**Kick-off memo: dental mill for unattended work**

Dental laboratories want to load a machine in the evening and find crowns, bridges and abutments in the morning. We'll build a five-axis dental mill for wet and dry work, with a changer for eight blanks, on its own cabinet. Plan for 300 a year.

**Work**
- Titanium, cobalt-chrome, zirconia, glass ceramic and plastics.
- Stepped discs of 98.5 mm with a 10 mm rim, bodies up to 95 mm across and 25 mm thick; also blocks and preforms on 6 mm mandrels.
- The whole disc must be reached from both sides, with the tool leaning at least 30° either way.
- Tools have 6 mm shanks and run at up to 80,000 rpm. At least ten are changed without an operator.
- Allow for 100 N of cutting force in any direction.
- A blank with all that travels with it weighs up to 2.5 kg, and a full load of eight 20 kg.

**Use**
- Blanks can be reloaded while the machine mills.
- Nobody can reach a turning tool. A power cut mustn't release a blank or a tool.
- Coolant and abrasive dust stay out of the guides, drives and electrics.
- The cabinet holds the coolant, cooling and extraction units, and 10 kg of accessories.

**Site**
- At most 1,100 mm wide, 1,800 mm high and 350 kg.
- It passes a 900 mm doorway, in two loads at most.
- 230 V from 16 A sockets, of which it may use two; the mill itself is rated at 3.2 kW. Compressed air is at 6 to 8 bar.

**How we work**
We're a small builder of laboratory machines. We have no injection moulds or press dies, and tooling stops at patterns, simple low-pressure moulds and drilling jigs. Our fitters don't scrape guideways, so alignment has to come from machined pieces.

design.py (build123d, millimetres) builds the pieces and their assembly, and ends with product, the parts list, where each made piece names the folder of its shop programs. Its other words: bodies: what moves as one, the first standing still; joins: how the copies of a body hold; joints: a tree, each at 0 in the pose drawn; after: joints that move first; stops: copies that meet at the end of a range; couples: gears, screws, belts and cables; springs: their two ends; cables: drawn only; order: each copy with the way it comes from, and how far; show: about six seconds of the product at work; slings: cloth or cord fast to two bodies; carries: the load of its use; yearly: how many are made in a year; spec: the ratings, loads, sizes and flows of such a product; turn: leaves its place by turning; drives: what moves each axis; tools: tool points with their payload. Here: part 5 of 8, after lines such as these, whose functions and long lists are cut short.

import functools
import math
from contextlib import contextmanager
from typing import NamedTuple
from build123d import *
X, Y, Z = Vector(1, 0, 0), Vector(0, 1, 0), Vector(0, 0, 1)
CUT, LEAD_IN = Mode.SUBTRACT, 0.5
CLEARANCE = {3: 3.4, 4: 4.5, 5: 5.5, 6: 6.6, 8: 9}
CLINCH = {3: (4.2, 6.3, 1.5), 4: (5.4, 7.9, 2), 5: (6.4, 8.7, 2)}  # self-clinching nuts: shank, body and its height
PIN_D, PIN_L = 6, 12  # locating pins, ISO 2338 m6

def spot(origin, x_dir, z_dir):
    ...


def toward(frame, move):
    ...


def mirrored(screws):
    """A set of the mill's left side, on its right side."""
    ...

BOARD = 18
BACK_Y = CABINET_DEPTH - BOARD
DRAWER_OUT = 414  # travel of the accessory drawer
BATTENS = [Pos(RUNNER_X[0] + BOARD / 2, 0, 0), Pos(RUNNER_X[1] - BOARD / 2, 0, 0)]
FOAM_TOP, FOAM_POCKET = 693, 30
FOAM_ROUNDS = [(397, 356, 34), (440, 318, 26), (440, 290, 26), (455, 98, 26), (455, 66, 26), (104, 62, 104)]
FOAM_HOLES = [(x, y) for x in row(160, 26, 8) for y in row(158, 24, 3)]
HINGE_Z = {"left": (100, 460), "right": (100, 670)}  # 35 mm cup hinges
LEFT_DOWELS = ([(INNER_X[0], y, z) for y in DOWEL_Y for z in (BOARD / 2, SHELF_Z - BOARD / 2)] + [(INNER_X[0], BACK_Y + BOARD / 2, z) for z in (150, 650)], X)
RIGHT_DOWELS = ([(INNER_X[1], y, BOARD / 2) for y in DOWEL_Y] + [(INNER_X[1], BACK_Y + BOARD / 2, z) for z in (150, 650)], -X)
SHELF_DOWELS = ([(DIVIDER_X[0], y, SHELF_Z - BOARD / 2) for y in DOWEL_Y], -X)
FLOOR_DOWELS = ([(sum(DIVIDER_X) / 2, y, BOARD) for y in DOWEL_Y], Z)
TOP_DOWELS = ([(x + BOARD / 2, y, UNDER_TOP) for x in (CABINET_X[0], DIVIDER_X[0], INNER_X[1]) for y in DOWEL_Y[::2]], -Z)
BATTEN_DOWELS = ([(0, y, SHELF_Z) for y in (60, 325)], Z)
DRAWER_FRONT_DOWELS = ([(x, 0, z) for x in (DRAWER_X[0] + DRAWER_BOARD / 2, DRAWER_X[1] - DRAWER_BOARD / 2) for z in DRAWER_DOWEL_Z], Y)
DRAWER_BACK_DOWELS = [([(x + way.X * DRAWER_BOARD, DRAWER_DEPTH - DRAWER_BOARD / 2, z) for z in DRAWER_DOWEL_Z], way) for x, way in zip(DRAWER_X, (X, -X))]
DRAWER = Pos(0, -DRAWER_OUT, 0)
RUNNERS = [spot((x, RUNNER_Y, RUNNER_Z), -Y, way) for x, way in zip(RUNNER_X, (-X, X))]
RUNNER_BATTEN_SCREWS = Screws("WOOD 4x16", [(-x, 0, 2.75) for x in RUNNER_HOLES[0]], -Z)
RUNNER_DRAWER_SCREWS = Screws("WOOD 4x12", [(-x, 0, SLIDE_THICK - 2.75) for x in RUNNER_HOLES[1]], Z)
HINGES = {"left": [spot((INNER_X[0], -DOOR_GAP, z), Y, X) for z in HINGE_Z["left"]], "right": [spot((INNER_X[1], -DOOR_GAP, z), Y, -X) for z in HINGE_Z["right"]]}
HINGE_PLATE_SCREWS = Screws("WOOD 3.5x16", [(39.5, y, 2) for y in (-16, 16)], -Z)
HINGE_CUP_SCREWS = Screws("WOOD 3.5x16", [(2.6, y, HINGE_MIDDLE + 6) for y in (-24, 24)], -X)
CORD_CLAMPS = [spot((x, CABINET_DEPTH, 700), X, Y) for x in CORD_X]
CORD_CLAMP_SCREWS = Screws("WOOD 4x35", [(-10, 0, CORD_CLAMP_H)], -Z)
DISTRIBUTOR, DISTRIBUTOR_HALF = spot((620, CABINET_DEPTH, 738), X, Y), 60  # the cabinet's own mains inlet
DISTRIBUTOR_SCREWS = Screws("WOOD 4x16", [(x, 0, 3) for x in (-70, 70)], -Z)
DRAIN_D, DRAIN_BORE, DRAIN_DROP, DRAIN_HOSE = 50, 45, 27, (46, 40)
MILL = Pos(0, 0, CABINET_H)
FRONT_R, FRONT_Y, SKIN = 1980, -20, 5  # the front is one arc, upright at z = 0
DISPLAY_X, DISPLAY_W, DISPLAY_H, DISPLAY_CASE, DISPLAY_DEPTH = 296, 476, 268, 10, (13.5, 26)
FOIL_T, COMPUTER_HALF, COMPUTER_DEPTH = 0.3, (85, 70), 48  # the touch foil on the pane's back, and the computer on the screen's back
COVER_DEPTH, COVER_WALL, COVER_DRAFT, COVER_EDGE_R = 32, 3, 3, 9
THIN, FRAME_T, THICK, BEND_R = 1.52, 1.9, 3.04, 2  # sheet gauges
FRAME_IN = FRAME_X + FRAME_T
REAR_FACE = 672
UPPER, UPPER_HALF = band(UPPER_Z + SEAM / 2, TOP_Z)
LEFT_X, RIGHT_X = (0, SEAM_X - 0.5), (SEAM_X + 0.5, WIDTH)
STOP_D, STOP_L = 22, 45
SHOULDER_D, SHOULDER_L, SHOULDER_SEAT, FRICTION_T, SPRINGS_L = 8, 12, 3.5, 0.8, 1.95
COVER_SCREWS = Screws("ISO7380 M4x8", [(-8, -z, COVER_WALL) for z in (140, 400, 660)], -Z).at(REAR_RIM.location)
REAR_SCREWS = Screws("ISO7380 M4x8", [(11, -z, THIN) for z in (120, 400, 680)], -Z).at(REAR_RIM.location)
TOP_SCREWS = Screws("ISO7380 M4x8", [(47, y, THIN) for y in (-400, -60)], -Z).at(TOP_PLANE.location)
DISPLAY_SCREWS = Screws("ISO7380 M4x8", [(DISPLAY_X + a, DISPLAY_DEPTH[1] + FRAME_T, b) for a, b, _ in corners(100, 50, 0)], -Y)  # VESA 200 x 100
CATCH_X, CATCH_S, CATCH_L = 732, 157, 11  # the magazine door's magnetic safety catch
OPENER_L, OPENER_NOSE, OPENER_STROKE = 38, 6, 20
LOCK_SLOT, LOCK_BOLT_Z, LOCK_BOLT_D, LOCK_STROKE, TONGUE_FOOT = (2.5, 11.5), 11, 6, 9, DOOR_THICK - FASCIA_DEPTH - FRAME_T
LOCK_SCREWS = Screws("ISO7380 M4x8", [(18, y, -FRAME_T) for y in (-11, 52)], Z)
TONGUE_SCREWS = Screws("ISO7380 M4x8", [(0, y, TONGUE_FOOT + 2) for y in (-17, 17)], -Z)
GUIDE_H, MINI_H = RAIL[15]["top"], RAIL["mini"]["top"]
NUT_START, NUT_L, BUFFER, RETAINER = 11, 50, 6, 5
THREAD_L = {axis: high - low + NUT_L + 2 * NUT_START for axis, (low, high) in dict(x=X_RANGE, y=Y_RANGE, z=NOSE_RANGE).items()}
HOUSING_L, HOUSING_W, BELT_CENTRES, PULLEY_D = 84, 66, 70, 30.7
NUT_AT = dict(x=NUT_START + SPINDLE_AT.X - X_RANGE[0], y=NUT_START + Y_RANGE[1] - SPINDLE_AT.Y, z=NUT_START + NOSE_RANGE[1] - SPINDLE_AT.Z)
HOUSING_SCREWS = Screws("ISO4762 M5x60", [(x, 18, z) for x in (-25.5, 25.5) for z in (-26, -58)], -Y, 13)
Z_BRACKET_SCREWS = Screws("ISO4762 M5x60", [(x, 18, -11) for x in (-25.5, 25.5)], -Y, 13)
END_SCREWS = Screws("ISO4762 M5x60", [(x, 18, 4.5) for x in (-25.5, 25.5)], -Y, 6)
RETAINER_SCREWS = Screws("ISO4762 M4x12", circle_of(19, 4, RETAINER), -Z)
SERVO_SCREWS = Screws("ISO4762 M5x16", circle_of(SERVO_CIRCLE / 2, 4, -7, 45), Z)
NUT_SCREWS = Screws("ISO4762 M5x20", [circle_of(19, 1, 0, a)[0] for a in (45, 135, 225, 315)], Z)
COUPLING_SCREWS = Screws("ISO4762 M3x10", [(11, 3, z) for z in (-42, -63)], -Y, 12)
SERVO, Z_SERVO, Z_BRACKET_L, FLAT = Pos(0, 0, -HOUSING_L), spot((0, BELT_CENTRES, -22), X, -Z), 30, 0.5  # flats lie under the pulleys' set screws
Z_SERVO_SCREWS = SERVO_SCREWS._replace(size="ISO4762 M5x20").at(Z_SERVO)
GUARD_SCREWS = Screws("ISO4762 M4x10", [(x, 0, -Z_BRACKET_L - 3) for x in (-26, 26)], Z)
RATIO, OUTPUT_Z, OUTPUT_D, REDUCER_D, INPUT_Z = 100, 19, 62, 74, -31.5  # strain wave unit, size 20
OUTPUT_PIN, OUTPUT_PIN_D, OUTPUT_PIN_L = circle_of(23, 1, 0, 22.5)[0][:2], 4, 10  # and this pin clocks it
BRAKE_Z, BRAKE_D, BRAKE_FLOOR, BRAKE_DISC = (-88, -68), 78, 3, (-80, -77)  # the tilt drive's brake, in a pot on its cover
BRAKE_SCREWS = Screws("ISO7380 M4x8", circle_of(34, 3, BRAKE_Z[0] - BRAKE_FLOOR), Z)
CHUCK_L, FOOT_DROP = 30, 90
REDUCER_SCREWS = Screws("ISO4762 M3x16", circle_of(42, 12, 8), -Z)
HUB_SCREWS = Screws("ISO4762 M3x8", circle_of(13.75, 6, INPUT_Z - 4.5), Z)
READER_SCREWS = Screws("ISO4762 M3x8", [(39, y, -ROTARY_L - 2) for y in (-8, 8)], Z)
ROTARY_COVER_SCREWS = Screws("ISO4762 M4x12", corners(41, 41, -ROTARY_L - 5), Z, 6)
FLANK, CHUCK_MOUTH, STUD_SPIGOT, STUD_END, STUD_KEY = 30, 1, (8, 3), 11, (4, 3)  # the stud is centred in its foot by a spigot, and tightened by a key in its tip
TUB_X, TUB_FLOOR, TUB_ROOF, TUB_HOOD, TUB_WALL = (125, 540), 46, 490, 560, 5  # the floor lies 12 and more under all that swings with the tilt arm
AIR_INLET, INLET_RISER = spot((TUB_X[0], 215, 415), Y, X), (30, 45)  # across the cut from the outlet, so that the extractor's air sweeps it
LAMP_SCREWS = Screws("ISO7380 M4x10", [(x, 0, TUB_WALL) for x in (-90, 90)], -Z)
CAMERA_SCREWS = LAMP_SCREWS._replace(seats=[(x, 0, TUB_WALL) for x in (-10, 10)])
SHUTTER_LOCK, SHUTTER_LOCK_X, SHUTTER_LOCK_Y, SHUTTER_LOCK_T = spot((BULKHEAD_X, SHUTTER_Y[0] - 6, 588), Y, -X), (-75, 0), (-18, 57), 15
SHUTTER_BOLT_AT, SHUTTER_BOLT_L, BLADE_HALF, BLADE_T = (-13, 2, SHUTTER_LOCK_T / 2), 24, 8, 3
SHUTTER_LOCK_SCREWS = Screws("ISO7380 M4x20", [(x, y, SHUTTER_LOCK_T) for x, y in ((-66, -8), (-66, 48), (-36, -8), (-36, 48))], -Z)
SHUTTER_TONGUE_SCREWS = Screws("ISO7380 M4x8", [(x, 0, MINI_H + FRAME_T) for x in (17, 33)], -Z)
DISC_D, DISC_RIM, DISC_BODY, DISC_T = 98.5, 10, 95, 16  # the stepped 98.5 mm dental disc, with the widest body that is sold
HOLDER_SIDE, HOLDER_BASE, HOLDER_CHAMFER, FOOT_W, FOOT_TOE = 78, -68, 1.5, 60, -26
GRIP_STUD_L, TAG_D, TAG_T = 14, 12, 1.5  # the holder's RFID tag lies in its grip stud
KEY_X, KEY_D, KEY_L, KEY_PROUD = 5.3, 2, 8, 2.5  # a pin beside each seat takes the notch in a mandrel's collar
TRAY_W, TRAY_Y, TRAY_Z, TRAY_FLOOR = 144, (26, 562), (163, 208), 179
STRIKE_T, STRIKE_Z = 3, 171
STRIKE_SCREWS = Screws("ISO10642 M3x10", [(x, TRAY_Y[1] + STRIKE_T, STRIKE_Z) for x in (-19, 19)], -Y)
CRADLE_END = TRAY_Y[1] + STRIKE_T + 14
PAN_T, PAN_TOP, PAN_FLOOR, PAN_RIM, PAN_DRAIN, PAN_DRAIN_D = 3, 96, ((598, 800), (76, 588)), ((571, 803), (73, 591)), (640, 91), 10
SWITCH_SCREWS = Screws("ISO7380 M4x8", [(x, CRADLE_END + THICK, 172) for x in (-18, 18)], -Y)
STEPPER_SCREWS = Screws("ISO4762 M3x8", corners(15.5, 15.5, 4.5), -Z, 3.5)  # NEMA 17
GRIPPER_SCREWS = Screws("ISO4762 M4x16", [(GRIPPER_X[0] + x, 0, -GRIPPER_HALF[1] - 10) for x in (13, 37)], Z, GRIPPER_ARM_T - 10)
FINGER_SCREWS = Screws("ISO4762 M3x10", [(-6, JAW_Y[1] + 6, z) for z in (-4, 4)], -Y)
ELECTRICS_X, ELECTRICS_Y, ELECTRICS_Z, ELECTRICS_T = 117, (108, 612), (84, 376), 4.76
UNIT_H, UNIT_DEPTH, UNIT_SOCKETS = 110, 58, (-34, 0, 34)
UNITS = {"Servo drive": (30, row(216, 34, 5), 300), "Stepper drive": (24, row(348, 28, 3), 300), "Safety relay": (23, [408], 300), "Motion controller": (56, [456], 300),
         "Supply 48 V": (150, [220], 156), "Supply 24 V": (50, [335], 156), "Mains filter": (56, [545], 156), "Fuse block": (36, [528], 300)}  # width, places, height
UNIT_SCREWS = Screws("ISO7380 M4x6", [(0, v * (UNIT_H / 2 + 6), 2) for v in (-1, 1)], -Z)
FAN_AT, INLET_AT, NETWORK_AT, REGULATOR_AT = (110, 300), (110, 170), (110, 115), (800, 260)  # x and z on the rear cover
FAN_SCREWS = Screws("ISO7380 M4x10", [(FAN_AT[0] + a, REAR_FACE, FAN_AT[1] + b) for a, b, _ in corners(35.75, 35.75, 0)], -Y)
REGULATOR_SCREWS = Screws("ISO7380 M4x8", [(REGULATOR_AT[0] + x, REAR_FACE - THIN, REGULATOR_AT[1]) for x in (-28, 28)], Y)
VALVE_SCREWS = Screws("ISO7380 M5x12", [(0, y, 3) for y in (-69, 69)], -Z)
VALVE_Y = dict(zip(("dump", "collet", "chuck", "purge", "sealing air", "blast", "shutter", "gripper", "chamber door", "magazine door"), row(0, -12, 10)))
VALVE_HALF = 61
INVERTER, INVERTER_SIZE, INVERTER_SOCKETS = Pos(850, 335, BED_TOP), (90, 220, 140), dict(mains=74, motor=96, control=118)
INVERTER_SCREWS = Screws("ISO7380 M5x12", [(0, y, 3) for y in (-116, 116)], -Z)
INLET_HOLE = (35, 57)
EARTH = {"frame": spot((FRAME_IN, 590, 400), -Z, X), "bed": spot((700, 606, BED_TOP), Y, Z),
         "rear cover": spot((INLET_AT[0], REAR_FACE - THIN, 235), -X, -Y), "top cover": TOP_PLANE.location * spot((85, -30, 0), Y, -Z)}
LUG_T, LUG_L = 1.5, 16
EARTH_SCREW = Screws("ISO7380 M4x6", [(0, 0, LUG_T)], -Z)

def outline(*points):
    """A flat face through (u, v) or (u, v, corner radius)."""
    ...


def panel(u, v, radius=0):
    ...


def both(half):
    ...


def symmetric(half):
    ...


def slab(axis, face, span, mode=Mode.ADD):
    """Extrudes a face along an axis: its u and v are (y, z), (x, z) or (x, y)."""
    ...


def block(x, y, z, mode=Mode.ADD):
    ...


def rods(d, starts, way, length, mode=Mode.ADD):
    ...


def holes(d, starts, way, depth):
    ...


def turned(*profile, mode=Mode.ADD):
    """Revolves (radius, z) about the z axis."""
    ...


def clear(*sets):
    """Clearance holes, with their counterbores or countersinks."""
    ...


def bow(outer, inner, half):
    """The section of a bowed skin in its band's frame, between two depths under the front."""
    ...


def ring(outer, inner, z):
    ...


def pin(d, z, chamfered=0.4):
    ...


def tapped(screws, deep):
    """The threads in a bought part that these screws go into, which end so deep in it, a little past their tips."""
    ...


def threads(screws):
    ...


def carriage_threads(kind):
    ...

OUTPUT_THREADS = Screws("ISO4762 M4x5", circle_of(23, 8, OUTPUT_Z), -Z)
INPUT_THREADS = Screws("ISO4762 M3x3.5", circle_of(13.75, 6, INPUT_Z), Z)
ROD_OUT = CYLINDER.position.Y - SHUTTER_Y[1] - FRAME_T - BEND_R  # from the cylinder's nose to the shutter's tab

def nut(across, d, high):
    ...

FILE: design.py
def make_touch_foil():
    """Laminated to the back of the display's pane, so that only the pane lies between it and the finger."""
    with BuildPart() as foil:
        slab(X, bow(SKIN, SKIN + FOIL_T, UPPER_HALF), LEFT_X)
        slab(Y, Pos(DISPLAY_X, 0) * panel(both(DISPLAY_W / 2 - 0.5), both(DISPLAY_H / 2 - 0.5)), (-1, 20), Mode.INTERSECT)
    return foil.part


def cased_unit(name):
    width, depth = UNITS[name][0], UNIT_DEPTH
    with BuildPart() as case:
        block(both(width / 2), both(UNIT_H / 2), (0, depth))
        slab(Z, panel(both(8), both(UNIT_H / 2 + 12), 3), (0, 2))
        for v in UNIT_SOCKETS:
            block(both(6), (v - 11, v + 11), (depth, depth + 7))  # keyed sockets
        holes(4.5, UNIT_SCREWS.seats, -Z, 2)
    return case.part


def make_servo_drive():
    return cased_unit("Servo drive")


def make_stepper_drive():
    return cased_unit("Stepper drive")


def make_safety_relay():
    return cased_unit("Safety relay")


def make_motion_controller():
    return cased_unit("Motion controller")


def make_spindle_inverter():
    width, length, height = INVERTER_SIZE
    with BuildPart() as case:
        block(both(width / 2), both(length / 2), (0, height))
        slab(Z, panel(both(12), both(length / 2 + 13), 3), (0, 3))
        for z in INVERTER_SOCKETS.values():
            block((-41, -19), (length / 2, length / 2 + 7), (z - 6, z + 6))  # keyed sockets
        clear(INVERTER_SCREWS)
    return case.part


def make_supply_48_v():
    return cased_unit("Supply 48 V")


def make_supply_24_v():
    return cased_unit("Supply 24 V")


def make_mains_filter():
    return cased_unit("Mains filter")


def make_fuse_block():
    return cased_unit("Fuse block")

def make_emergency_stop():
    """Its collar bears on the yellow ring; z points into the mill."""
    r = STOP_D / 2
    with BuildPart() as button:
        turned((0, -30), (18, -30), (20, -27), (20, -20), (12, -17), (12, -9), (16, -9), (16, -1), (r, -1), (r, STOP_L), (0, STOP_L))
    return button.part


def make_stop_ring():
    return ring(60, STOP_D + 0.4, (-1, 0))


def make_stop_nut():
    return nut(28, STOP_D, 5)


def make_mains_distributor():
    with BuildPart() as case:
        slab(Z, panel(both(DISTRIBUTOR_HALF), both(18), 3), (0, 40))
        slab(Z, panel(both(DISTRIBUTOR_HALF + 18), both(8), 3), (0, 3))
        block((-40, -11), both(10.5), (22, 40), CUT)  # C20 inlet
        block((10, 34), both(9), (40, 44))  # breaker
        with Locations(*DISTRIBUTOR_SCREWS.seats):
            CounterSinkHole(2.2, 4.05, counter_sink_angle=90)
    return case.part


def make_guard_lock():
    with BuildPart() as case:
        slab(Z, panel((-12, 28), (-18, 62), 3), (0, 26))
        block(both(LOCK_SLOT[0]), both(LOCK_SLOT[1]), (0, 22), CUT)
        holes(LOCK_BOLT_D + 0.1, [(-6, 0, LOCK_BOLT_Z)], X, 18 + LOCK_STROKE)
        threads(LOCK_SCREWS)
    return case.part


def make_lock_bolt():
    with BuildPart() as bolt:
        rods(LOCK_BOLT_D, [(-6, 0, LOCK_BOLT_Z)], X, 18)
        chamfer(bolt.faces().sort_by(Axis.X)[0].edges(), 1)
    return bolt.part


def make_lock_tongue():
    with BuildPart() as tongue:
        slab(Z, panel(both(6), both(23), 3), (TONGUE_FOOT, TONGUE_FOOT + 2))
        slab(X, symmetric([(8, TONGUE_FOOT + 2), (8, 15), (4, 20)]), both(1.5))
        holes(LOCK_BOLT_D + 1, [(-2, 0, LOCK_BOLT_Z - 0.4)], X, 4)
        holes(CLEARANCE[4], TONGUE_SCREWS.seats, -Z, 2)
    return tongue.part


def make_shutter_lock():
    middle = SHUTTER_BOLT_AT[2]
    with BuildPart() as case:
        slab(Z, panel(SHUTTER_LOCK_X, SHUTTER_LOCK_Y, 3), (0, SHUTTER_LOCK_T))
        block((-28, 0), both(BLADE_HALF + 0.6), (middle - BLADE_T / 2 - 0.6, middle + BLADE_T / 2 + 0.6), CUT)
        holes(LOCK_BOLT_D + 0.1, [SHUTTER_BOLT_AT], Y, SHUTTER_BOLT_L + LOCK_STROKE)
        clear(SHUTTER_LOCK_SCREWS)
    return case.part


def make_shutter_bolt():
    with BuildPart() as bolt:
        rods(LOCK_BOLT_D, [SHUTTER_BOLT_AT], Y, SHUTTER_BOLT_L)
        chamfer(bolt.faces().sort_by(Axis.Y)[0].edges(), 1)
    return bolt.part


def make_shutter_tongue():
    """The bolt rises into the notch of its blade."""
    (x, y, middle), half, notch = SHUTTER_BOLT_AT, BLADE_HALF, LOCK_BOLT_D / 2 + 0.4
    with BuildPart() as tongue:
        slab(Z, panel((10, 40), both(half), 2), (middle - BLADE_T / 2, MINI_H))
        slab(Z, outline((-25, 3 - half), (-22, -half), (14, -half), (14, half), (x + notch, half), (x + notch, y - 0.5), (x - notch, y - 0.5), (x - notch, half), (-20, half), (-25, 1)), (middle - BLADE_T / 2, middle + BLADE_T / 2))
        threads(SHUTTER_TONGUE_SCREWS)
    return tongue.part


def make_rfid_antenna():
    with BuildPart() as head:
        slab(Z, panel(both(10), both(4), 1), (0, 12))
    return head.part


def make_rfid_tag():
    return pin(TAG_D, (GRIP_STUD_L - TAG_T, GRIP_STUD_L), 0.2)


def make_door_catch():
    with BuildPart() as catch:
        turned((0, -4), (8, -4), (8, 0), (6, 0), (6, CATCH_L), (0, CATCH_L))
    return catch.part


def make_catch_strike():
    with BuildPart() as strike:
        block(both(9), both(6), (0, 2))
    return strike.part


def make_magazine_latch():
    with BuildPart() as latch:
        block(both(25), (TRAY_Y[1] + STRIKE_T, CRADLE_END), (164, 180))
        threads(SWITCH_SCREWS)
    return latch.part


def make_magazine_strike():
    with BuildPart() as strike:
        slab(Y, panel(both(25), (STRIKE_Z - 7, STRIKE_Z + 7), 2), (TRAY_Y[1], TRAY_Y[1] + STRIKE_T))
        clear(STRIKE_SCREWS)
    return strike.part


def make_chamber_lamp():
    with BuildPart() as lamp:
        slab(X, panel(both(9), (-10, 0), 2), both(110))
        threads(LAMP_SCREWS)
    return lamp.part


def make_camera():
    with BuildPart() as camera:
        slab(Z, panel(both(16), both(10), 3), (-16, 0))
        rods(12, [(0, 0, -16)], -Z, 5)
        threads(CAMERA_SCREWS)
    return camera.part


def make_drain_fitting():
    r, elbow, low = DRAIN_D / 2, (0, 0, -DRAIN_DROP), -DRAIN_DROP - DRAIN_D / 2
    with BuildPart() as fitting:
        turned((0, low), (r, low), (r, -3), (r + 7, -3), (r + 7, 0), (r, 0), (r, TUB_WALL), (0, TUB_WALL))
        rods(DRAIN_HOSE[0], [elbow], Y, 45)
        holes(DRAIN_BORE, [(0, 0, TUB_WALL)], -Z, TUB_WALL - low - 3)
        holes(DRAIN_HOSE[1], [elbow], Y, 45)
    return fitting.part


def make_pan_outlet():
    """Flush with the pan's floor."""
    r = PAN_DRAIN_D / 2
    with BuildPart() as outlet:
        turned((r - 2, PAN_T), (r, PAN_T), (r, 0), (r + 4, 0), (r + 4, -3), (r - 1, -3), (r - 1, -14), (r - 0.4, -14), (r - 1.2, -22), (r - 2, -22))
    return outlet.part


def make_air_inlet():
    """An elbow that turns up, under a filter cap: spray that gets in strikes its wall, and can only run back into the tub."""
    r, (out, up) = DRAIN_D / 2, INLET_RISER
    with BuildPart() as vent:
        turned((0, -out), (r, -out), (r, -3), (r + 5, -3), (r + 5, 0), (r, 0), (r, TUB_WALL), (0, TUB_WALL))
        rods(DRAIN_D + 2, [(0, -r - 1, -out)], Y, r + 1 + up)
        rods(DRAIN_D + 8, [(0, up - 12, -out)], Y, 12)  # the cap
        holes(DRAIN_BORE, [(0, 0, TUB_WALL)], -Z, TUB_WALL + out)
        holes(DRAIN_BORE + 1, [(0, up, -out)], -Y, up + DRAIN_BORE / 2 - 0.5)
    return vent.part


def make_fan():
    with BuildPart() as fan:
        x, z = FAN_AT
        face = REAR_FACE - THIN
        slab(Y, panel((x - 40, x + 40), (z - 40, z + 40), 4), (face - 25, face))
        holes(76, [(x, face, z)], -Y, 25)
        rods(32, [(x, face - 2, z)], -Y, 21)
        with Locations(Plane((x, face - 12, z), z_dir=Y)):
            with PolarLocations(26, 7):
                Box(26, 1.5, 16, rotation=(35, 0, 0))
        threads(FAN_SCREWS)
    return fan.part


def make_mains_inlet():
    (x, z), w, h = INLET_AT, INLET_HOLE[0] / 2 - 0.1, INLET_HOLE[1] / 2 - 0.1
    with BuildPart() as inlet:
        block((x - w, x + w), (REAR_FACE - 30, REAR_FACE), (z - h, z + h))
        block((x - w - 2, x + w + 2), (REAR_FACE, REAR_FACE + 2), (z - h - 2, z + h + 2))
        block((x - 14.5, x + 14.5), (REAR_FACE - 18, REAR_FACE + 2), (z - 25, z - 4), CUT)
        block((x - 12, x + 12), (REAR_FACE, REAR_FACE + 6), (z + 6, z + 24))
        behind = REAR_FACE - THIN - 0.05
        slab(X, outline((behind, z - h - 0.7), (behind, z + h + 0.7), (behind - 6, z + h), (behind - 6, z - h)), (x - 5, x + 5))  # barbs
    return inlet.part


def make_network_socket():
    with BuildPart() as socket:
        turned((0, -22), (11, -22), (11, -6), (11.5, -THIN - 0.05), (11, -THIN - 0.05), (11, 0), (14, 0), (14, 4), (0, 4))
        block(both(6), both(5), (-10, 4), CUT)
    return socket.part


def make_air_regulator():
    x, z = REGULATOR_AT
    with BuildPart() as unit:
        block((x - 35, x + 35), (REAR_FACE, REAR_FACE + 9), (z - 10, z + 10))
        slab(Z, panel((x - 20, x + 20), (REAR_FACE + 3, REAR_FACE + 43), 4), (z - 18, z + 18))
        rods(30, [(x, REAR_FACE + 24, z + 18)], Z, 35)
        rods(32, [(x, REAR_FACE + 26, z - 18)], -Z, 70)
        threads(REGULATOR_SCREWS)
    return unit.part


def make_valve_block():
    with BuildPart() as valves:
        block(both(12), both(VALVE_HALF + 15), (0, 3))
        block(both(35), both(VALVE_HALF), (0, 26))
        for y in VALVE_Y.values():
            block(both(32), (y - 5, y + 5), (26, 52))
        clear(VALVE_SCREWS)
    return valves.part


def cabinet_unit(x, y, height):
    with BuildPart() as unit:
        slab(Z, panel(x, y, 15), (BOARD, BOARD + height))
        slab(Y, panel((x[0] + 30, x[1] - 30), (height - 50, height - 20), 10), (y[0], y[0] + 20), CUT)  # grip
    return unit.part


def make_coolant_unit():
    return cabinet_unit((270, 570), (120, 580), 300)


def make_chiller():
    """It stands against the cabinet's back, and blows out through it."""
    return cabinet_unit((30, 250), (BACK_Y - 420, BACK_Y), 330)


def make_suction_unit():
    return cabinet_unit((650, 910), (140, 580), 400)


# ---------------------------------------------------------------- what the mill works on, and what lies in the drawer
def blank(thick):
    with BuildPart() as disc:
        rods(DISC_D, [(0, -DISC_RIM / 2, 0)], Y, DISC_RIM)
        rods(DISC_BODY, [(0, -thick / 2, 0)], Y, thick)
    return disc.part


def make_zirconia_disc():
    return blank(DISC_T)


def make_titanium_disc():
    return blank(DISC_T - 2)


def make_milled_disc():
    arch = [(21 * math.cos(a), 34 * math.sin(a) - 12) for a in (math.radians(k) for k in range(-25, 206, 21))]
    with BuildPart() as disc:
        add(blank(DISC_T + 2))
        holes(19, [(x, -9, z) for x, z in arch], Y, 5)
        with Locations(*[(x, -4, z) for x, z in arch]):
            Sphere(4.6)
    return disc.part


def mandrel_notch():
    block((KEY_X - KEY_D / 2 - 0.2, 8), both(KEY_D / 2 + 0.02), (0, 3), CUT)


def make_ceramic_block():
    with BuildPart() as piece:
        rods(6, [(0, 0, -12)], Z, 12)
        rods(10, [(0, 0, 0)], Z, 3)
        slab(Z, panel(both(8), both(7), 1.5), (3, 21))
        mandrel_notch()
    return piece.part


def make_abutment_preform():
    with BuildPart() as piece:
        turned((0, -12), (3, -12), (3, 0), (7, 0), (7, 5), (5.5, 5), (5.5, 16), (3, 20), (3.5, 26), (2, 32), (0, 32))
        mandrel_notch()
    return piece.part


def make_set_screw():
    return pin(4, (-5, 0), 0.5)


def make_torque_screwdriver():
    with BuildPart() as driver:
        turned((0, 0), (12, 0, 4), (16, 14, 20), (16, 76, 30), (10, 102, 12), (12, 116), (3, 118), (3, 160), (0, 160))
    return driver.part


def make_disc_box():
    with BuildPart() as box:
        turned((0, 0), (51, 0), (51, 38, 2), (0, 38))
    return box.part


def make_tool_tube():
    return pin(10, (0, 52), 1)


# ================================================================ the list of pieces
PIECES = {}
WHITE, GREY, DARK = "#e9e7e0", "#a9a7a1", "#1c1c1e"


def made(material, finish, *names, **more):
    for name in names:
        PIECES[name] = {"folder": name.lower().replace(" ", "_"), "material": material, "finish": finish, **more}


def bought(sold_as, finish, material, grams, **more):
    """A part or unit as sold; grams gives each of its pieces with its mass."""
    for name, mass in grams.items():
        PIECES[name] = {"bought": sold_as, "finish": finish, "material": material, "grams": mass, **more}


def thread(male, d, pitch, start, end):
    return {"male": male, "d": d, "pitch": pitch, "from": list(start), "to": list(end)}


ALUMINIUM, STEEL = "aluminium 6061-T6", "steel DC01"
made("MDF", "#9b9a98 paint", "Cabinet top")
made("MDF", WHITE + " paint", "Cabinet left side", "Cabinet right side", "Cabinet floor", "Cabinet divider", "Cabinet back", "Cabinet shelf", "Drawer surround", "Cabinet left door", "Cabinet right door",
     "Drawer front", "Drawer left side", "Drawer right side", "Drawer back", "Drawer bottom", "Runner batten")
made("foam", "#2b2b2e plastic", "Foam insert")
made("acrylic", WHITE + " plastic", "Display front", "Upper right front", "Chamber door skin", "Magazine door skin", "Left plinth", "Right plinth")
made("acrylic", "#8fd0f0 plastic", "Display pane")
made("acrylic", "clear", "Window pane")
made("PC", "clear", "Inner pane")
made("acrylic", "#1f7dff plastic", "Light bar")
made("ABS", GREY + " plastic", "Left cover", "Right cover", "Upper rib", "Plinth rib", "Bay liner", "Bay post", "Cover hook")
made("aluminium 5052-H32", GREY + " paint", "Chamber door pan", "Magazine door pan")
made("aluminium 5052-H32", "aluminium", "Electrics plate")
made(STEEL, GREY + " paint", "Upper carrier", "Plinth carrier", "Chamber fascia", "Top cover", "Rear cover")
made(STEEL, DARK + " paint", "Left frame", "Right frame", "Bulkhead", "Magazine cradle", "Cylinder bracket", "Loom bracket", "Loom arm")
made("stainless steel 304", "stainless steel", "Shutter", "Chip screen", "Nozzle", "Air lance", "Clamp ring", "Block carrier", "Purge tube", "Feed pipe", "Boot clamp")
made("mild steel S235", "zinc steel", "Top stiffener")
made("aluminium A356", "aluminium", "Bed")
made("cast iron", "dark grey paint", "Column")
made(ALUMINIUM, "aluminium", "Pivot block", "Door rib", "Hinge arm", "Saddle foot", "Saddle beam", "Y slide", "Z slide", "Spindle clamp", "Clamp cap", "Drive housing", "Z drive bracket", "Bearing retainer", "End block",
     "Nut block", "Z nut arm", "Rotary housing", "Rotor hub", "Turn cover", "Tilt cover", "Turn seal cover", "Tilt flange", "Tilt arm", "Changer deck", "Motor plate", "Changer beam", "Transfer slide", "Lift guide",
     "Lift slide", "Lift nut arm", "Gripper arm", "Gripper finger", "Tool rack", "Plinth strut")
STUD_SEAT = [thread(False, 6, 1, (HOLDER_SIDE, 0, 0), (HOLDER_SIDE - 10, 0, 0))]
made(ALUMINIUM, "#f4f2ee paint", "Disc frame", "Block frame", threads=STUD_SEAT)
made(ALUMINIUM, "#8d8b88 paint", "Metal disc frame", threads=STUD_SEAT, folder="disc_frame")
made(ALUMINIUM, "#f4f2ee paint", "Holder foot", threads=[thread(False, 6, 1, (0, 0, STUD_SPIGOT[1] + 2.2 - FOOT_DROP), (0, 0, STUD_END + 2 - FOOT_DROP))])
made("stainless steel 420", "stainless steel", "Chuck body", "Ball cage", "Chuck piston", "Seal sleeve")
made("stainless steel 420", "stainless steel", "Pull stud", threads=[thread(True, 6, 1, (0, 0, STUD_SPIGOT[1] + 2), (0, 0, STUD_END))])
made("stainless steel 303", "stainless steel", "Grip stud", threads=[thread(True, 6, 1, (0, 0, -2), (0, 0, -8))])
made("stainless steel 303", "stainless steel", "Piston plug", "Lance foot")
made("acetal (POM)", DARK + " plastic", "Magazine tray")
made("PA12", "#f4f2ee plastic", "Nose shroud", "Belt guard")
made("HDPE", "#f4f6f8 plastic", "Tub")
made("ABS", DARK + " plastic", "Drip pan")
made("aluminium 5052-H32", DARK + " paint", "Inverter hood")
made("FR4", "green", "Light board", "Valve board")

bought("profile rail and carriage 15, standard", "steel", "steel", {"X rail": 551, "Y rail": 450, "Z rail": 360, "Carriage": 180})
bought("miniature profile rail and carriage 15", "steel", "stainless steel", {"Select rail": 509, "Transfer rail": 445, "Lift rail": 292, "Shutter rail": 159, "Small carriage": 59})
bought("ball screw and nut 16 x 5", "steel", "steel", {"X ball screw": 520, "Y ball screw": 415, "Z ball screw": 355, "Ball nut": 220})
bought("matched pair of angular contact bearings 7001, 12 x 28 x 16", "steel", "steel", {"Fixed bearing inner": 16, "Fixed bearing outer": 26})
bought("sealed deep groove ball bearing 6000-2RS, 10 x 26 x 8", "steel", "steel", {"End bearing inner": 7, "End bearing outer": 12})
bought("precision lock nut M12 x 1", "blackened steel", "steel", {"Lock nut": 20}, threads=[thread(False, 12, 1, (0, 0, -30), (0, 0, -16))])
bought("polyurethane buffer ring 27 x 17 x 6", "black rubber", "rubber", {"Buffer ring": 3})
bought("bellows coupling 10/14 with clamping hubs, 2 N m", "aluminium", "aluminium", {"Bellows coupling": 38}, threads=tapped(COUPLING_SCREWS, 7.5))
bought("servo motor 60 mm, 48 V 200 W, 0.64 N m, 3000 rpm, absolute encoder", "black paint", "aluminium", {"Servo case": 900, "Servo shaft": 100})
bought("servo motor 60 mm with brake, 48 V 200 W, 0.64 N m, 3000 rpm, absolute encoder", "black paint", "aluminium", {"Brake servo case": 1400, "Brake servo shaft": 100})
bought("timing pulley HTD 5M, 20 teeth, bore 10", "aluminium", "aluminium", {"Screw pulley": 30}, threads=[thread(False, 4, 0.7, (5, 0, 3.5), (12, 0, 3.5))])
bought("timing pulley HTD 5M, 20 teeth, bore 14", "aluminium", "aluminium", {"Motor pulley": 26}, threads=[thread(False, 4, 0.7, (7, 0, 3.5), (12, 0, 3.5))])
bought("timing belt HTD 240-5M-9", "black rubber", "rubber", {"Toothed belt": 8})
bought("water-cooled motor spindle 62 mm, 80000 rpm, 2 kW peak, pneumatic collet 6 mm", "stainless steel", "stainless steel", {"Spindle housing": 3100, "Spindle shaft": 400})
bought("carbide ball-nose cutter, 6 mm shank, with RFID sleeve", "dark grey paint", "steel", {"Milling tool": 15})
bought("tool length probe 12 mm, 24 V", "stainless steel", "stainless steel", {"Tool probe": 45})
bought("strain wave reducer, hollow unit 20, 100 to 1, 40 N m, bore 21, with its own crossed roller bearing, centring recess and pin hole", "steel", "steel", {"Reducer housing": 780, "Reducer output": 300, "Reducer input": 130})
bought("frameless servo motor kit 70 x 10, bore 40, 48 V, 0.75 N m", "blackened steel", "steel", {"Torque motor stator": 170, "Torque motor rotor": 50})
bought("multi-turn absolute magnetic ring encoder, battery-free, 16 bits of turns, bore 40, 5 V", "black plastic", "steel", {"Encoder ring": 24, "Encoder reader": 4})
bought("spring-applied brake for a hollow shaft, 78 x 20, 0.5 N m, released by the servo drive's brake output", "blackened steel", "steel", {"Brake body": 480, "Brake rotor": 190})
bought("radial shaft seal 62 x 80 x 7, FKM", "black rubber", "rubber FKM", {"Shaft seal": 18})
bought("crest-to-crest wave spring 37 x 28, 17-7PH, free length 22, 41 N/mm", "stainless steel", "stainless steel", {"Chuck spring": 38})
bought("rotary air seal 12.7 x 19 x 3, FKM, 10 bar", "black rubber", "rubber FKM", {"Lance seal": 0.9})
bought("rotary and sliding air seal 4 x 8 x 3, FKM, 10 bar", "black rubber", "rubber FKM", {"Purge seal": 0.2})
bought("barbed nipple for 4 mm hose, 3 mm spigot", "brass", "brass", {"Hose nipple": 0.4})
bought("push-in union 8 mm, 10 bar", "nickel", "brass", {"Coolant union": 16})
bought("push-in reducing union 8 to 4 mm, 10 bar", "nickel", "brass", {"Blast union": 18})
bought("rubber sleeve 6 x 4 x 12", "black rubber", "rubber EPDM", {"Hose grommet": 0.3})
bought("polyamide tube 20 x 17 x 106", "white plastic", "PA6", {"Cable sleeve": 11})
bought("ribbed rubber tool pocket for a 10 mm sleeve, 10 N to draw", "black rubber", "rubber NBR", {"Tool pocket": 0.3})
bought("pleated bellows boot with a flat flange, polyurethane-coated fabric", "dark grey plastic", "fabric", {"Head boot": 220})
bought("clip-on edge seal with a hollow sponge bulb 7 mm, for 7 mm edges, spliced to a ring", "black rubber", "rubber EPDM", {"Door seal": 70})
bought("self-adhesive hollow D seal 8 x 8, flocked, spliced to a ring", "black rubber", "rubber EPDM", {"Shutter seal": 15})
bought("oval cable grommet 32 x 16", "black rubber", "rubber EPDM", {"Cable grommet": 2})
bought("edge grommet for a slot 30 x 156", "black rubber", "rubber EPDM", {"Bulkhead grommet": 6})
bought("ring terminal 2.5 mm2, M4, with toothed washer", "zinc steel", "copper", {"Earth lug": 1.5})
bought("earth bar with six screw terminals for 1.5 to 6 mm2", "brass", "brass", {"Earth bar": 125})
bought("cord clamp for leads of 6 and 4 mm", "black plastic", "PA6", {"Cord clamp": 7})
bought("sealing insert 20 for four leads of 2.5, 3, 4 and 4 mm", "black rubber", "rubber EPDM", {"Bore plug": 3})
bought("lead screw stepper motor 17 x 34 with multi-turn absolute encoder, Tr8 x 8", "black paint", "steel", {"Stepper case": 245, "Select lead screw": 160, "Transfer lead screw": 130, "Lead nut": 12})
bought("lead screw stepper motor 17 x 34 with multi-turn absolute encoder, Tr8 x 2, self-locking", "black paint", "steel", {"Lift stepper case": 245, "Lift lead screw": 81, "Lift lead nut": 12})
bought("parallel T-slot gripper with air cylinder 25 mm, closing spring and position sensor, 6 mm a jaw, 120 N at 6 bar, 30 N a jaw without air", "aluminium", "aluminium", {"Gripper body": 280, "Gripper jaw": 14})
bought("pneumatic cylinder ISO 6432, 16 x 100", "stainless steel", "stainless steel", {"Shutter cylinder": 105, "Shutter rod": 40})
bought("cylinder nose nut M16 x 1.5", "zinc steel", "steel", {"Cylinder nut": 10}, threads=[thread(False, 16, 1.5, (0, 0, 0), (0, 0, 6))])
bought("magnetic cylinder switch 24 V with clip for a 16 mm cylinder", "black plastic", "PA6", {"Cylinder switch": 6})
bought("single-acting air cylinder 12 x 20 with M8 nose, spring return, 55 N at 6 bar", "stainless steel", "stainless steel", {"Opener barrel": 32, "Opener rod": 8})
bought("guard lock, 1000 N, locked by its spring, solenoid release 24 V 5 W, two channels, with coded tongue", "black plastic", "zinc", {"Guard lock": 260, "Lock bolt": 4})
bought("coded tongue of the guard lock", "stainless steel", "stainless steel", {"Lock tongue": 16})
bought("flat guard lock 75 x 75 x 15, 500 N, IP67, locked by its spring, solenoid release 24 V 4 W, two channels for tongue and bolt", "black plastic", "zinc", {"Shutter lock": 210, "Shutter bolt": 5})
bought("coded tongue of the flat guard lock", "stainless steel", "stainless steel", {"Shutter tongue": 45}, threads=tapped(SHUTTER_TONGUE_SCREWS, 9 - FRAME_T))
bought("panel nut M12 x 1", "zinc steel", "steel", {"Catch nut": 4}, threads=[thread(False, 12, 1, (0, 0, 0), (0, 0, 4))])
bought("electro-permanent magnetic safety catch M12, 40 N, two channels, 24 V", "black plastic", "stainless steel", {"Door catch": 12}, threads=[thread(True, 12, 1, (0, 0, 0), (0, 0, CATCH_L))])
bought("coded magnet strike 18 x 12", "stainless steel", "stainless steel", {"Catch strike": 3})
bought("magnetic drawer latch 30 N with coded safety switch, two channels, 24 V", "black plastic", "ABS", {"Magazine latch": 40}, threads=tapped(SWITCH_SCREWS, 9 - THICK))
bought("coded steel keeper 50 x 14 of the drawer latch", "stainless steel", "stainless steel", {"Magazine strike": 15})
bought("RFID read head 13.56 MHz, 20 x 8 x 12, IP67", "black plastic", "PBT-GF30", {"RFID antenna": 5})
bought("RFID tag for metal, 12 x 1.5", "#3f6fc0 plastic", "PA6", {"RFID tag": 0.3})
bought("drill bush DIN 179, 4 x 7 x 6, hardened", "stainless steel", "stainless steel", {"Foot bush": 1.2})
bought("diamond locating pin 4 x 10, hardened", "stainless steel", "stainless steel", {"Chuck pin": 0.8})
bought("telescopic ball slide 49 x 500, over-extension, 45 kg", "zinc steel", "steel", {"Magazine fixed rail": 270, "Magazine middle rail": 260, "Magazine moving rail": 190})
bought("telescopic ball slide 35 x 380, over-extension, 25 kg", "zinc steel", "steel", {"Runner fixed rail": 140, "Runner middle rail": 133, "Runner moving rail": 106})
bought("concealed cup hinge 35 mm, full overlay, self-closing, 105 deg", "nickel", "steel", {"Cup hinge arm": 48, "Cup hinge cup": 19})
bought("beech dowel 8 x 30", "beech", "beech", {"Dowel": 1})
bought("shoulder screw 8 x 12, M6, ISO 7379", "stainless steel", "stainless steel", {"Shoulder screw": 11}, threads=[thread(True, 6, 1, (0, 0, -SHOULDER_L), (0, 0, -SHOULDER_L - 11))])
bought("friction lining 16 x 8.2 x 0.8, coefficient 0.4", "#7a4a2a plastic", "phenolic laminate", {"Friction washer": 0.2})
bought("pair of disc springs DIN 2093 A, 16 x 8.2 x 0.9, free length 2.5", "stainless steel", "stainless steel", {"Disc springs": 2})
bought("levelling foot 40 mm, M10", "stainless steel", "stainless steel", {"Levelling foot": 75}, threads=[thread(True, 10, 1.5, (0, 0, 11), (0, 0, 38))])
bought("spacer sleeve 8 x 4.3 x 24", "aluminium", "aluminium", {"Tub spacer": 2})
bought("wide washer 4.3 x 12 x 1, A2", "stainless steel", "stainless steel", {"Tub washer": 0.8})
bought("spacer sleeve 6 x 3.2 x 8", "white plastic", "PA6", {"Board spacer": 0.2})
bought("hexagon standoff M4 x 105", "zinc steel", "steel", {"Standoff": 44}, threads=[thread(False, 4, 0.7, (0, 0, z), (0, 0, z + 9)) for z in (0, ELECTRICS_X - FRAME_IN - 9)])
bought("open-frame panel computer 21.5 inch with touch controller, 24 V 45 W, VESA 200 x 100", "black plastic", "aluminium", {"Panel computer": 3600}, threads=tapped(DISPLAY_SCREWS, 9 - FRAME_T))
bought("projected-capacitive touch foil 21.5 inch, self-adhesive, for up to 6 mm of acrylic", "clear", "PET", {"Touch foil": 50})
bought("servo drive 48 V 10 A, safe torque off, brake output", "dark grey plastic", "aluminium", {"Servo drive": 350})
bought("closed-loop stepper drive 48 V 3 A, safe torque off", "dark grey plastic", "aluminium", {"Stepper drive": 200})
bought("safety relay 24 V, two zones, with standstill monitor and two lock outputs", "yellow plastic", "PA6", {"Safety relay": 220})
bought("emergency stop button 40 mm for a 22 mm hole, latching, two positively opened contacts", "#c8202a plastic", "PA6", {"Emergency stop": 45}, threads=[thread(True, STOP_D, 1, (0, 0, 0), (0, 0, 20))])
bought("yellow ring 60 x 22.4 x 1 for an emergency stop", "yellow plastic", "PA6", {"Stop ring": 3})
bought("panel nut M22 x 1", "zinc steel", "steel", {"Stop nut": 12}, threads=[thread(False, STOP_D, 1, (0, 0, 0), (0, 0, 5))])
bought("eight-axis motion controller 24 V 15 W with RFID reader and I/O", "dark grey plastic", "aluminium", {"Motion controller": 600})
bought("high-frequency inverter 230 V 2 kW with heat sink and a fan that blows lengthwise, safe torque off", "dark grey plastic", "aluminium", {"Spindle inverter": 2300})
bought("power supply 230 V to 48 V, 1000 W", "aluminium", "aluminium", {"Supply 48 V": 1500})
bought("power supply 230 V to 24 V, 150 W", "aluminium", "aluminium", {"Supply 24 V": 550})
bought("mains filter 250 V 16 A", "zinc steel", "steel", {"Mains filter": 400})
bought("fuse block 58 V DC, eight ways: five of 10 A, three of 3 A", "black plastic", "PA6", {"Fuse block": 180})
bought("mains distributor 250 V with C20 inlet, 10 A breaker and three outlets", "black plastic", "PA6", {"Mains distributor": 260})
bought("LED strip lamp 24 V 6 W, IP67", "white plastic", "aluminium", {"Chamber lamp": 60}, threads=tapped(LAMP_SCREWS, 11 - TUB_WALL))
bought("HD camera 5 V USB, IP67", "black plastic", "aluminium", {"Camera": 30}, threads=tapped(CAMERA_SCREWS, 11 - TUB_WALL))
bought("weld-in tank outlet 50 with push-fit elbow, 46 mm hose", "white plastic", "HDPE", {"Drain fitting": 48})
bought("solvent-weld hose outlet for a 10 x 8 hose", "black plastic", "ABS", {"Pan outlet": 2})
bought("weld-in vent elbow 50 with foam filter cap", "white plastic", "HDPE", {"Air inlet": 55})
bought("fan 80 x 25, 24 V 3 W", "black plastic", "PBT-GF30", {"Fan": 85}, threads=tapped(FAN_SCREWS, 11 - THIN))
bought("mains inlet C20, 250 V 16 A, with two-pole switch and thermal fuse breaker, snap-in", "black plastic", "PA6", {"Mains inlet": 70})
bought("RJ45 panel socket, snap-in", "black plastic", "PA6", {"Network socket": 15})
bought("air filter and regulator G1/4, 6 bar", "black paint", "aluminium", {"Air regulator": 260}, threads=tapped(REGULATOR_SCREWS, 9 - THIN))
bought("valve block IP65 with nine solenoid valves 24 V 2 W, a safety dump valve, pressure switches, and a 1 bar regulator with gap switch", "aluminium", "aluminium", {"Valve block": 1050})
bought("coolant tank with wet/dry diverter, filter and pump, 230 V 120 W", "dark grey plastic", "HDPE", {"Coolant unit": 7000})
bought("spindle chiller 230 V 300 W, its fan blowing to the rear", "white paint", "steel", {"Chiller": 9000})
bought("class M dust extractor 230 V 800 W", "dark grey plastic", "ABS", {"Suction unit": 11000})
bought("zirconia disc 98.5 x 16", "#f3f0ea plastic", "ceramic", {"Zirconia disc": 360}, prop=True)
bought("titanium disc 98.5 x 14", "stainless steel", "titanium", {"Titanium disc": 470}, prop=True)
bought("acrylic disc 98.5 x 18, part milled", "#d8ccb0 plastic", "acrylic", {"Milled disc": 140}, prop=True)
bought("glass ceramic block on a 6 mm mandrel", "#e3bd8f plastic", "ceramic", {"Ceramic block": 13})
bought("titanium abutment preform", "stainless steel", "titanium", {"Abutment preform": 12})
bought("torque screwdriver", "#b8222c plastic", "PP", {"Torque screwdriver": 110}, prop=True)
bought("disc box", "#8f9fd0 plastic", "PP", {"Disc box": 45}, prop=True)
bought("cutter in its tube", "#8f9fd0 plastic", "PP", {"Tool tube": 18}, prop=True)
for name, size in {"Stop pin": "ISO2338 6x20", "Locating pin": "ISO2338 6x12", "Output pin": "ISO2338 4x10", "Key pin": "ISO2338 2x8", "Opener nut": "ISO4035 M8",
                   "Chuck ball": "BALL 5", "Piston seal": "ORING 34x2", "Set screw": "ISO4026 M4x5", "Rod nut": "ISO4035 M6",
                   "Motor nut": "ISO4032 M5", "Earth nut": "ISO4032 M4", "Earth stud": "STUD M4x12", **{f"Clinch nut M{d}": f"CLINCH M{d}" for d in CLINCH}}.items():
    PIECES[name] = {"bought": size}
for name in ("Key pin", "Chuck ball", "Set screw"):  # the coolant wets them
    PIECES[name]["material"] = "stainless steel"
for name, taps in {"Carriage": carriage_threads(15), "Small carriage": carriage_threads("mini"), "Reducer output": tapped(OUTPUT_THREADS, 6), "Reducer input": tapped(INPUT_THREADS, 4.5),
                   "Stepper case": tapped(STEPPER_SCREWS, 4.5), "Lift stepper case": tapped(STEPPER_SCREWS, 4.5), "Gripper body": tapped(GRIPPER_SCREWS, 7), "Gripper jaw": tapped(FINGER_SCREWS, 5),
                   "Guard lock": tapped(LOCK_SCREWS, 9 - FRAME_T), "Brake body": tapped(BRAKE_SCREWS, 9 - BRAKE_FLOOR), "Opener barrel": [thread(True, 8, 1.25, (0, 0, 0), (0, 0, OPENER_NOSE))],
                   "Shutter cylinder": [thread(True, 16, 1.5, (0, 0, 0), (0, 0, 16))], "Shutter rod": [thread(True, 6, 1, (0, 0, ROD_OUT), (0, 0, ROD_OUT + 8))],
                   **{f"{axis} ball screw": [thread(True, 12, 1, (0, 0, -16), (0, 0, -36))] for axis in "XYZ"}}.items():
    PIECES[name]["threads"] = taps

# ================================================================ putting it together, in the order of assembly
PLACED, BODIES, JOINS, BENCHES = {}, {"frame": []}, [], [[]]
HERE, SIDES = Pos(0, 0, 0), ("left", "right")
SCREW_NAMES = {"ISO4762": "Cap screw", "ISO7380": "Button screw", "ISO10642": "Countersunk screw", "WOOD": "Wood screw", "TAPPING": "Tapping screw"}


def numbers(vector):
    return [round(v, 4) for v in vector]


def new(name, place, body="frame"):
    PLACED.setdefault(name, []).append(place)
    copy = f"{name}-{len(PLACED[name])}"
    BODIES.setdefault(body, []).append(copy)
    return copy


def put(names, *moves, **more):
    """One step; the moves lead from its place outward."""
    if len(moves) == 1:
        more |= {"from": numbers(moves[0].normalized()), "travel": round(moves[0].length, 1)}
    elif moves:
        more["path"] = [numbers(move) for move in moves]
    BENCHES[-1].append({"put": names, **more})


def join(a, b, how):
    JOINS.append([a, b, how])


def fit(name, place, *moves, body="frame", **joins):
    """Puts one copy, which comes by moves in its own frame, and joins it to what is there."""
    copy = new(name, place, body)
    put([copy], *[toward(place, move) for move in moves])
    for how, others in joins.items():
        for other in [others] if isinstance(others, str) else others:
            join(copy, other, how)
    return copy


def fit_unit(place, move, *parts):
    """Puts the parts of a bought unit in one step; each is (name, body) or (name, body, its own place)."""
    names = [new(name, own[0] if own else place, body) for name, body, *own in parts]
    put(names, *([toward(place, move)] if move else []))
    return names


def screw(screws, frame, body="frame", *then, **more):
    """Screws are stainless A2; those on moving parts and at pivots go in with thread locker."""
    screws = screws.at(frame)
    kind, size = screws.size.split()
    name = f"{SCREW_NAMES[kind]} {size}"
    PIECES[name] = {"bought": screws.size, "material": "stainless steel"}
    names = [new(name, Plane(seat, z_dir=-screws.way).location, body) for seat in screws.seats]
    put(names, -screws.way * (screws.length + screws.sink + 2), *then, **more)


def clinch(sheet_, screws, grip, frame=MILL, body="frame"):
    """Presses in the nuts for these screws, on the sheet's far face, which lies that far from their heads."""
    screws = screws.at(frame)
    names = [new(f"Clinch nut M{screws.d:g}", Plane(seat + screws.way * grip, z_dir=screws.way).location, body) for seat in screws.seats]
    put(names, screws.way * 6)
    for name in names:
        join(name, sheet_, "press")


def locate(base, pins, frame, body="frame"):
    """Presses in a set of locating pins."""
    pins = pins.at(frame)
    names = [new("Locating pin", Plane(seat - pins.way * (PIN_L - pins.proud), z_dir=pins.way).location, body) for seat in pins.seats]
    put(names, pins.way * (PIN_L + 2))
    for name in names:
        join(name, base, "press")


def earth(name, sheet_=None, t=0):
    """An earth lug on bare metal: on a stud of its own in a sheet, or else under a screw of its own."""
    place = MILL * EARTH[name]
    if sheet_:
        fit("Earth stud", place * Pos(0, 0, -t), -Z * 15, press=sheet_)
    fit("Earth lug", place, Z * 15)
    if sheet_:
        fit("Earth nut", place * Pos(0, 0, LUG_T), Z * 15)
    else:
        screw(EARTH_SCREW, place)


def side_frame_nuts(frame, side):
    for screws, cover in ((COVER_SCREWS, COVER_WALL), (REAR_SCREWS, THIN), (TOP_SCREWS, THIN)):
        clinch(frame, screws if side == "left" else mirrored(screws), cover + FRAME_T)


@contextmanager
def aside(name, *moves, **more):
    """What is put in here is built on the bench first, and then comes as one."""
    BENCHES.append([])
    yield
    steps = BENCHES.pop()
    BENCHES[-1].append({"group": name, "steps": steps})
    put(["@" + name], *moves, **more)


def dowels(points_and_way, frame, come, body="frame"):
    points, way = points_and_way
    names = [new("Dowel", frame * Plane(point, z_dir=way).location, body) for point in points]
    put(names, come * 40)
    return names


def glue(names, *boards):
    """Each dowel to its board, or all of them to one."""
    for k, name in enumerate(names):
        join(name, boards[k % len(boards)], "glue")


def telescope(kind, side, place, middle_out, out, body):
    return fit_unit(place, Z * 30, (f"{kind} fixed rail", "frame"), (f"{kind} middle rail", f"{body} {side} slide", place * Pos(middle_out, 0, 0)), (f"{kind} moving rail", body, place * Pos(out, 0, 0)))

def build_cabinet():
    floor = fit("Cabinet floor", HERE)
    pins = dowels(FLOOR_DOWELS, HERE, Z)
    glue(pins, floor)
    divider = fit("Cabinet divider", HERE, Z * 40, glue=pins + [floor])
    pins = dowels(SHELF_DOWELS, HERE, -X)
    glue(pins, divider)
    shelf = fit("Cabinet shelf", HERE, -X * 40, glue=pins + [divider])
    for side, runner, batten in zip(SIDES, RUNNERS, BATTENS):
        pins = dowels(BATTEN_DOWELS, batten, Z)
        glue(pins, shelf)
        with aside(f"{side} runner", Z * 40):
            fit("Runner batten", batten, glue=pins + [shelf])
            telescope("Runner", side, runner, DRAWER_OUT / 2, DRAWER_OUT, "drawer")
            screw(RUNNER_BATTEN_SCREWS, runner)
    back = fit("Cabinet back", HERE, Y * 40, glue=[floor, divider, shelf])
    pins = dowels(LEFT_DOWELS, HERE, -X)
    glue(pins, *[floor, shelf] * 3, back, back)
    left = fit("Cabinet left side", HERE, -X * 40, glue=pins)
    pins = dowels(RIGHT_DOWELS, HERE, X)
    glue(pins, *[floor] * 3, back, back)
    right = fit("Cabinet right side", HERE, X * 40, glue=pins)
    fit("Drawer surround", HERE, Z * 200, glue=[left, divider, shelf])
    fit("Top stiffener", HERE, Z * 30, glue=[left, divider])
    for place in CORD_CLAMPS:
        fit("Cord clamp", place, Z * 20)
    screw(CORD_CLAMP_SCREWS.at(*CORD_CLAMPS), HERE)
    fit("Mains distributor", DISTRIBUTOR, Z * 20)
    screw(DISTRIBUTOR_SCREWS, DISTRIBUTOR)
    pins = dowels(TOP_DOWELS, HERE, Z)
    glue(pins, left, left, divider, divider, right, right)
    top = fit("Cabinet top", HERE, Z * 40, glue=pins)
    for name in ("Coolant unit", "Chiller", "Suction unit"):
        fit(name, HERE, -Y * 1100, rests=floor)
    for side, hinges in HINGES.items():
        with aside(f"{side} door", -Y * 90):
            fit(f"Cabinet {side} door", HERE, body=f"{side} door")
            for hinge in hinges:
                fit_unit(hinge, X * 30, ("Cup hinge arm", "frame"), ("Cup hinge cup", f"{side} door"))
            screw(HINGE_CUP_SCREWS.at(*hinges), HERE, f"{side} door")
        inward = toward(hinges[0], Z)
        for hinge, z in zip(hinges, HINGE_Z[side]):
            screw(HINGE_PLATE_SCREWS, hinge, "frame", inward * 140, Z * (460 - z) + Y * 20, Y * 700)
    return top


def build_drawer():
    with aside("drawer box", Z * 30, -Y * 100):
        bottom = fit("Drawer bottom", DRAWER, body="drawer")
        back = fit("Drawer back", DRAWER, Z * 30, body="drawer", glue=bottom)
        sides = []
        for name, pegs in zip(("Drawer left side", "Drawer right side"), DRAWER_BACK_DOWELS):
            pins = dowels(pegs, DRAWER, -pegs[1], "drawer")
            glue(pins, back)
            sides += [fit(name, DRAWER, -pegs[1] * 40, body="drawer", glue=pins + [bottom])] * 2
        pins = dowels(DRAWER_FRONT_DOWELS, DRAWER, -Y, "drawer")
        glue(pins, *sides)
        fit("Drawer front", DRAWER, -Y * 40, body="drawer", glue=pins)
    for runner in RUNNERS:
        screw(RUNNER_DRAWER_SCREWS, DRAWER * runner, "drawer", toward(runner, -Z * 15), -Z * 60, -Y * 450)
    foam = fit("Foam insert", DRAWER, Z * 170, body="drawer", glue=bottom)
    floor = FOAM_TOP - FOAM_POCKET
    fit("Disc box", DRAWER * Pos(*FOAM_ROUNDS[-1][:2], floor), Z * 100, body="drawer", rests=foam)
    fit("Torque screwdriver", DRAWER * spot((268, 109, FOAM_TOP + 16), Z, -X), X * 100, body="drawer", rests=foam)
    for k in (0, 1, 2, 4, 5):
        fit("Tool tube", DRAWER * Pos(*FOAM_HOLES[k], FOAM_TOP - 20), Z * 80, body="drawer", rests=foam)
    for k in (12, 15, 18):
        fit("Ceramic block", DRAWER * Pos(*FOAM_HOLES[k], FOAM_TOP - 3), Z * 80, body="drawer", rests=foam)


def guides(rail, rails, screws, base, carriage_name, blocks, slide, bodies):
    """Rails on one body, and their carriages, run on from the end, on the next."""
    for place in rails:
        fit(rail, base * place, Z * 30, body=bodies[0])
    screw(screws, base, bodies[0])
    for place in blocks:
        fit(carriage_name, slide * place, -X * 500, body=bodies[1])


def ball_screw_drive(axis, frame, base, *moves):
    """A screw with its nut, bearings and motor, built on the bench and screwed to its base."""
    turning, slide, belt = f"{axis} screw", f"{axis} slide", axis == "z"
    nut, end = frame * Pos(0, 0, NUT_AT[axis]), frame * Pos(0, 0, THREAD_L[axis])
    with aside(f"{axis} drive", *moves):
        shaft, _ = fit_unit(frame, None, (f"{axis.upper()} ball screw", turning), ("Ball nut", slide, nut))
        fit("Z nut arm" if belt else "Nut block", nut, Z * 320, body=slide)
        screw(NUT_SCREWS, nut, slide)
        with aside(f"{axis} retainer", toward(frame, -Z * 80)):
            retainer = fit("Bearing retainer", frame, body=base)
            fit("Buffer ring", frame * Pos(0, 0, RETAINER), Z * 10, body=base, glue=retainer)
        inner, outer = fit_unit(frame, -Z * 70, ("Fixed bearing inner", turning), ("Fixed bearing outer", base))
        join(inner, shaft, "press")
        fit("Z drive bracket" if belt else "Drive housing", frame, -Z * 70, body=base, press=outer)
        screw(RETAINER_SCREWS, frame, base, toward(frame, Z * 8), toward(frame, (X + Y) * 70))
        fit("Lock nut", frame, -Z * 90, body=turning)
        if not belt:
            coupling = fit("Bellows coupling", frame, -Z * 70, body=turning, clamp=shaft)
            _, rotor = fit_unit(frame * SERVO, -Z * 40, ("Servo case", base), ("Servo shaft", turning))
            join(coupling, rotor, "clamp")
            screw(COUPLING_SCREWS, frame, turning, toward(frame, Y * 20))
            screw(SERVO_SCREWS, frame * SERVO, base)
        with aside(f"{axis} end block", toward(frame, Z * 40)):
            block_ = fit("End block", end, body=base)
            fit("Buffer ring", end * Pos(0, 0, -NUT_START), -Z * 10, body=base, glue=block_)
        inner, _ = fit_unit(end, Z * 30, ("End bearing inner", turning), ("End bearing outer", base))
        join(inner, shaft, "press")
    screw(Z_BRACKET_SCREWS if belt else HOUSING_SCREWS, frame, base)
    screw(END_SCREWS, end, base)
    if belt:
        fit_unit(frame * Z_SERVO, -Z * 40, ("Brake servo case", base), ("Brake servo shaft", "z motor"))
        screw(Z_SERVO_SCREWS, frame, base)
        for x, y, _ in Z_SERVO_SCREWS.seats:
            fit("Motor nut", frame * spot((x, y, -Z_BRACKET_L), Y, -Z), Z * 12, body=base)
        for name, y, bore, body in (("Screw pulley", 0, 10, turning), ("Motor pulley", BELT_CENTRES, 14, "z motor")):
            wheel = frame * spot((0, y, -36), X, -Z)
            fit(name, wheel, Z * 30, body=body)
            fit("Set screw", wheel * spot((bore / 2 - FLAT + 5, 0, 3.5), Y, X), Z * 15, body=body)
        put([new("Toothed belt", wheel, base)], in_place="wound")
        fit("Belt guard", frame, -Z * 40, body=base)
        screw(GUARD_SCREWS, frame, base)


def rotary_drive(name, frame, base, output, front, front_screws, rear):
    """Housing, frameless motor, strain wave reducer, encoder and seal; both covers go on with flange sealant."""
    rotor = f"{name} rotor"
    housing = fit("Rotary housing", frame, body=base)
    fit("Torque motor stator", frame, Z * 70, body=base, glue=housing)
    with aside(f"{name} reducer", toward(frame, Z * 70)):
        _, flange_, _ = fit_unit(frame, None, ("Reducer housing", base), ("Reducer output", output), ("Reducer input", rotor))
        fit("Output pin", frame * Pos(*OUTPUT_PIN, OUTPUT_Z - OUTPUT_PIN_L / 2), Z * 10, body=output, press=flange_)
        hub = fit("Rotor hub", frame, -Z * 20, body=rotor)
        screw(HUB_SCREWS, frame, rotor, toward(frame, -Z * 30))
        fit("Torque motor rotor", frame, -Z * 40, body=rotor, glue=hub)
    screw(REDUCER_SCREWS, frame, base)
    fit("Encoder ring", frame, -Z * 20, body=rotor, glue=hub)
    fit("Encoder reader", frame, -Z * 20, body=base)
    screw(READER_SCREWS, frame, base)
    with aside(f"{name} cover", toward(frame, -Z * 110)):
        rear(frame, base)
    screw(ROTARY_COVER_SCREWS, frame, base)
    plate = fit(front, frame, Z * 30, body=base)
    screw(front_screws, frame, base)
    fit("Shaft seal", frame, Z * 20, body=base, press=plate)
    return housing
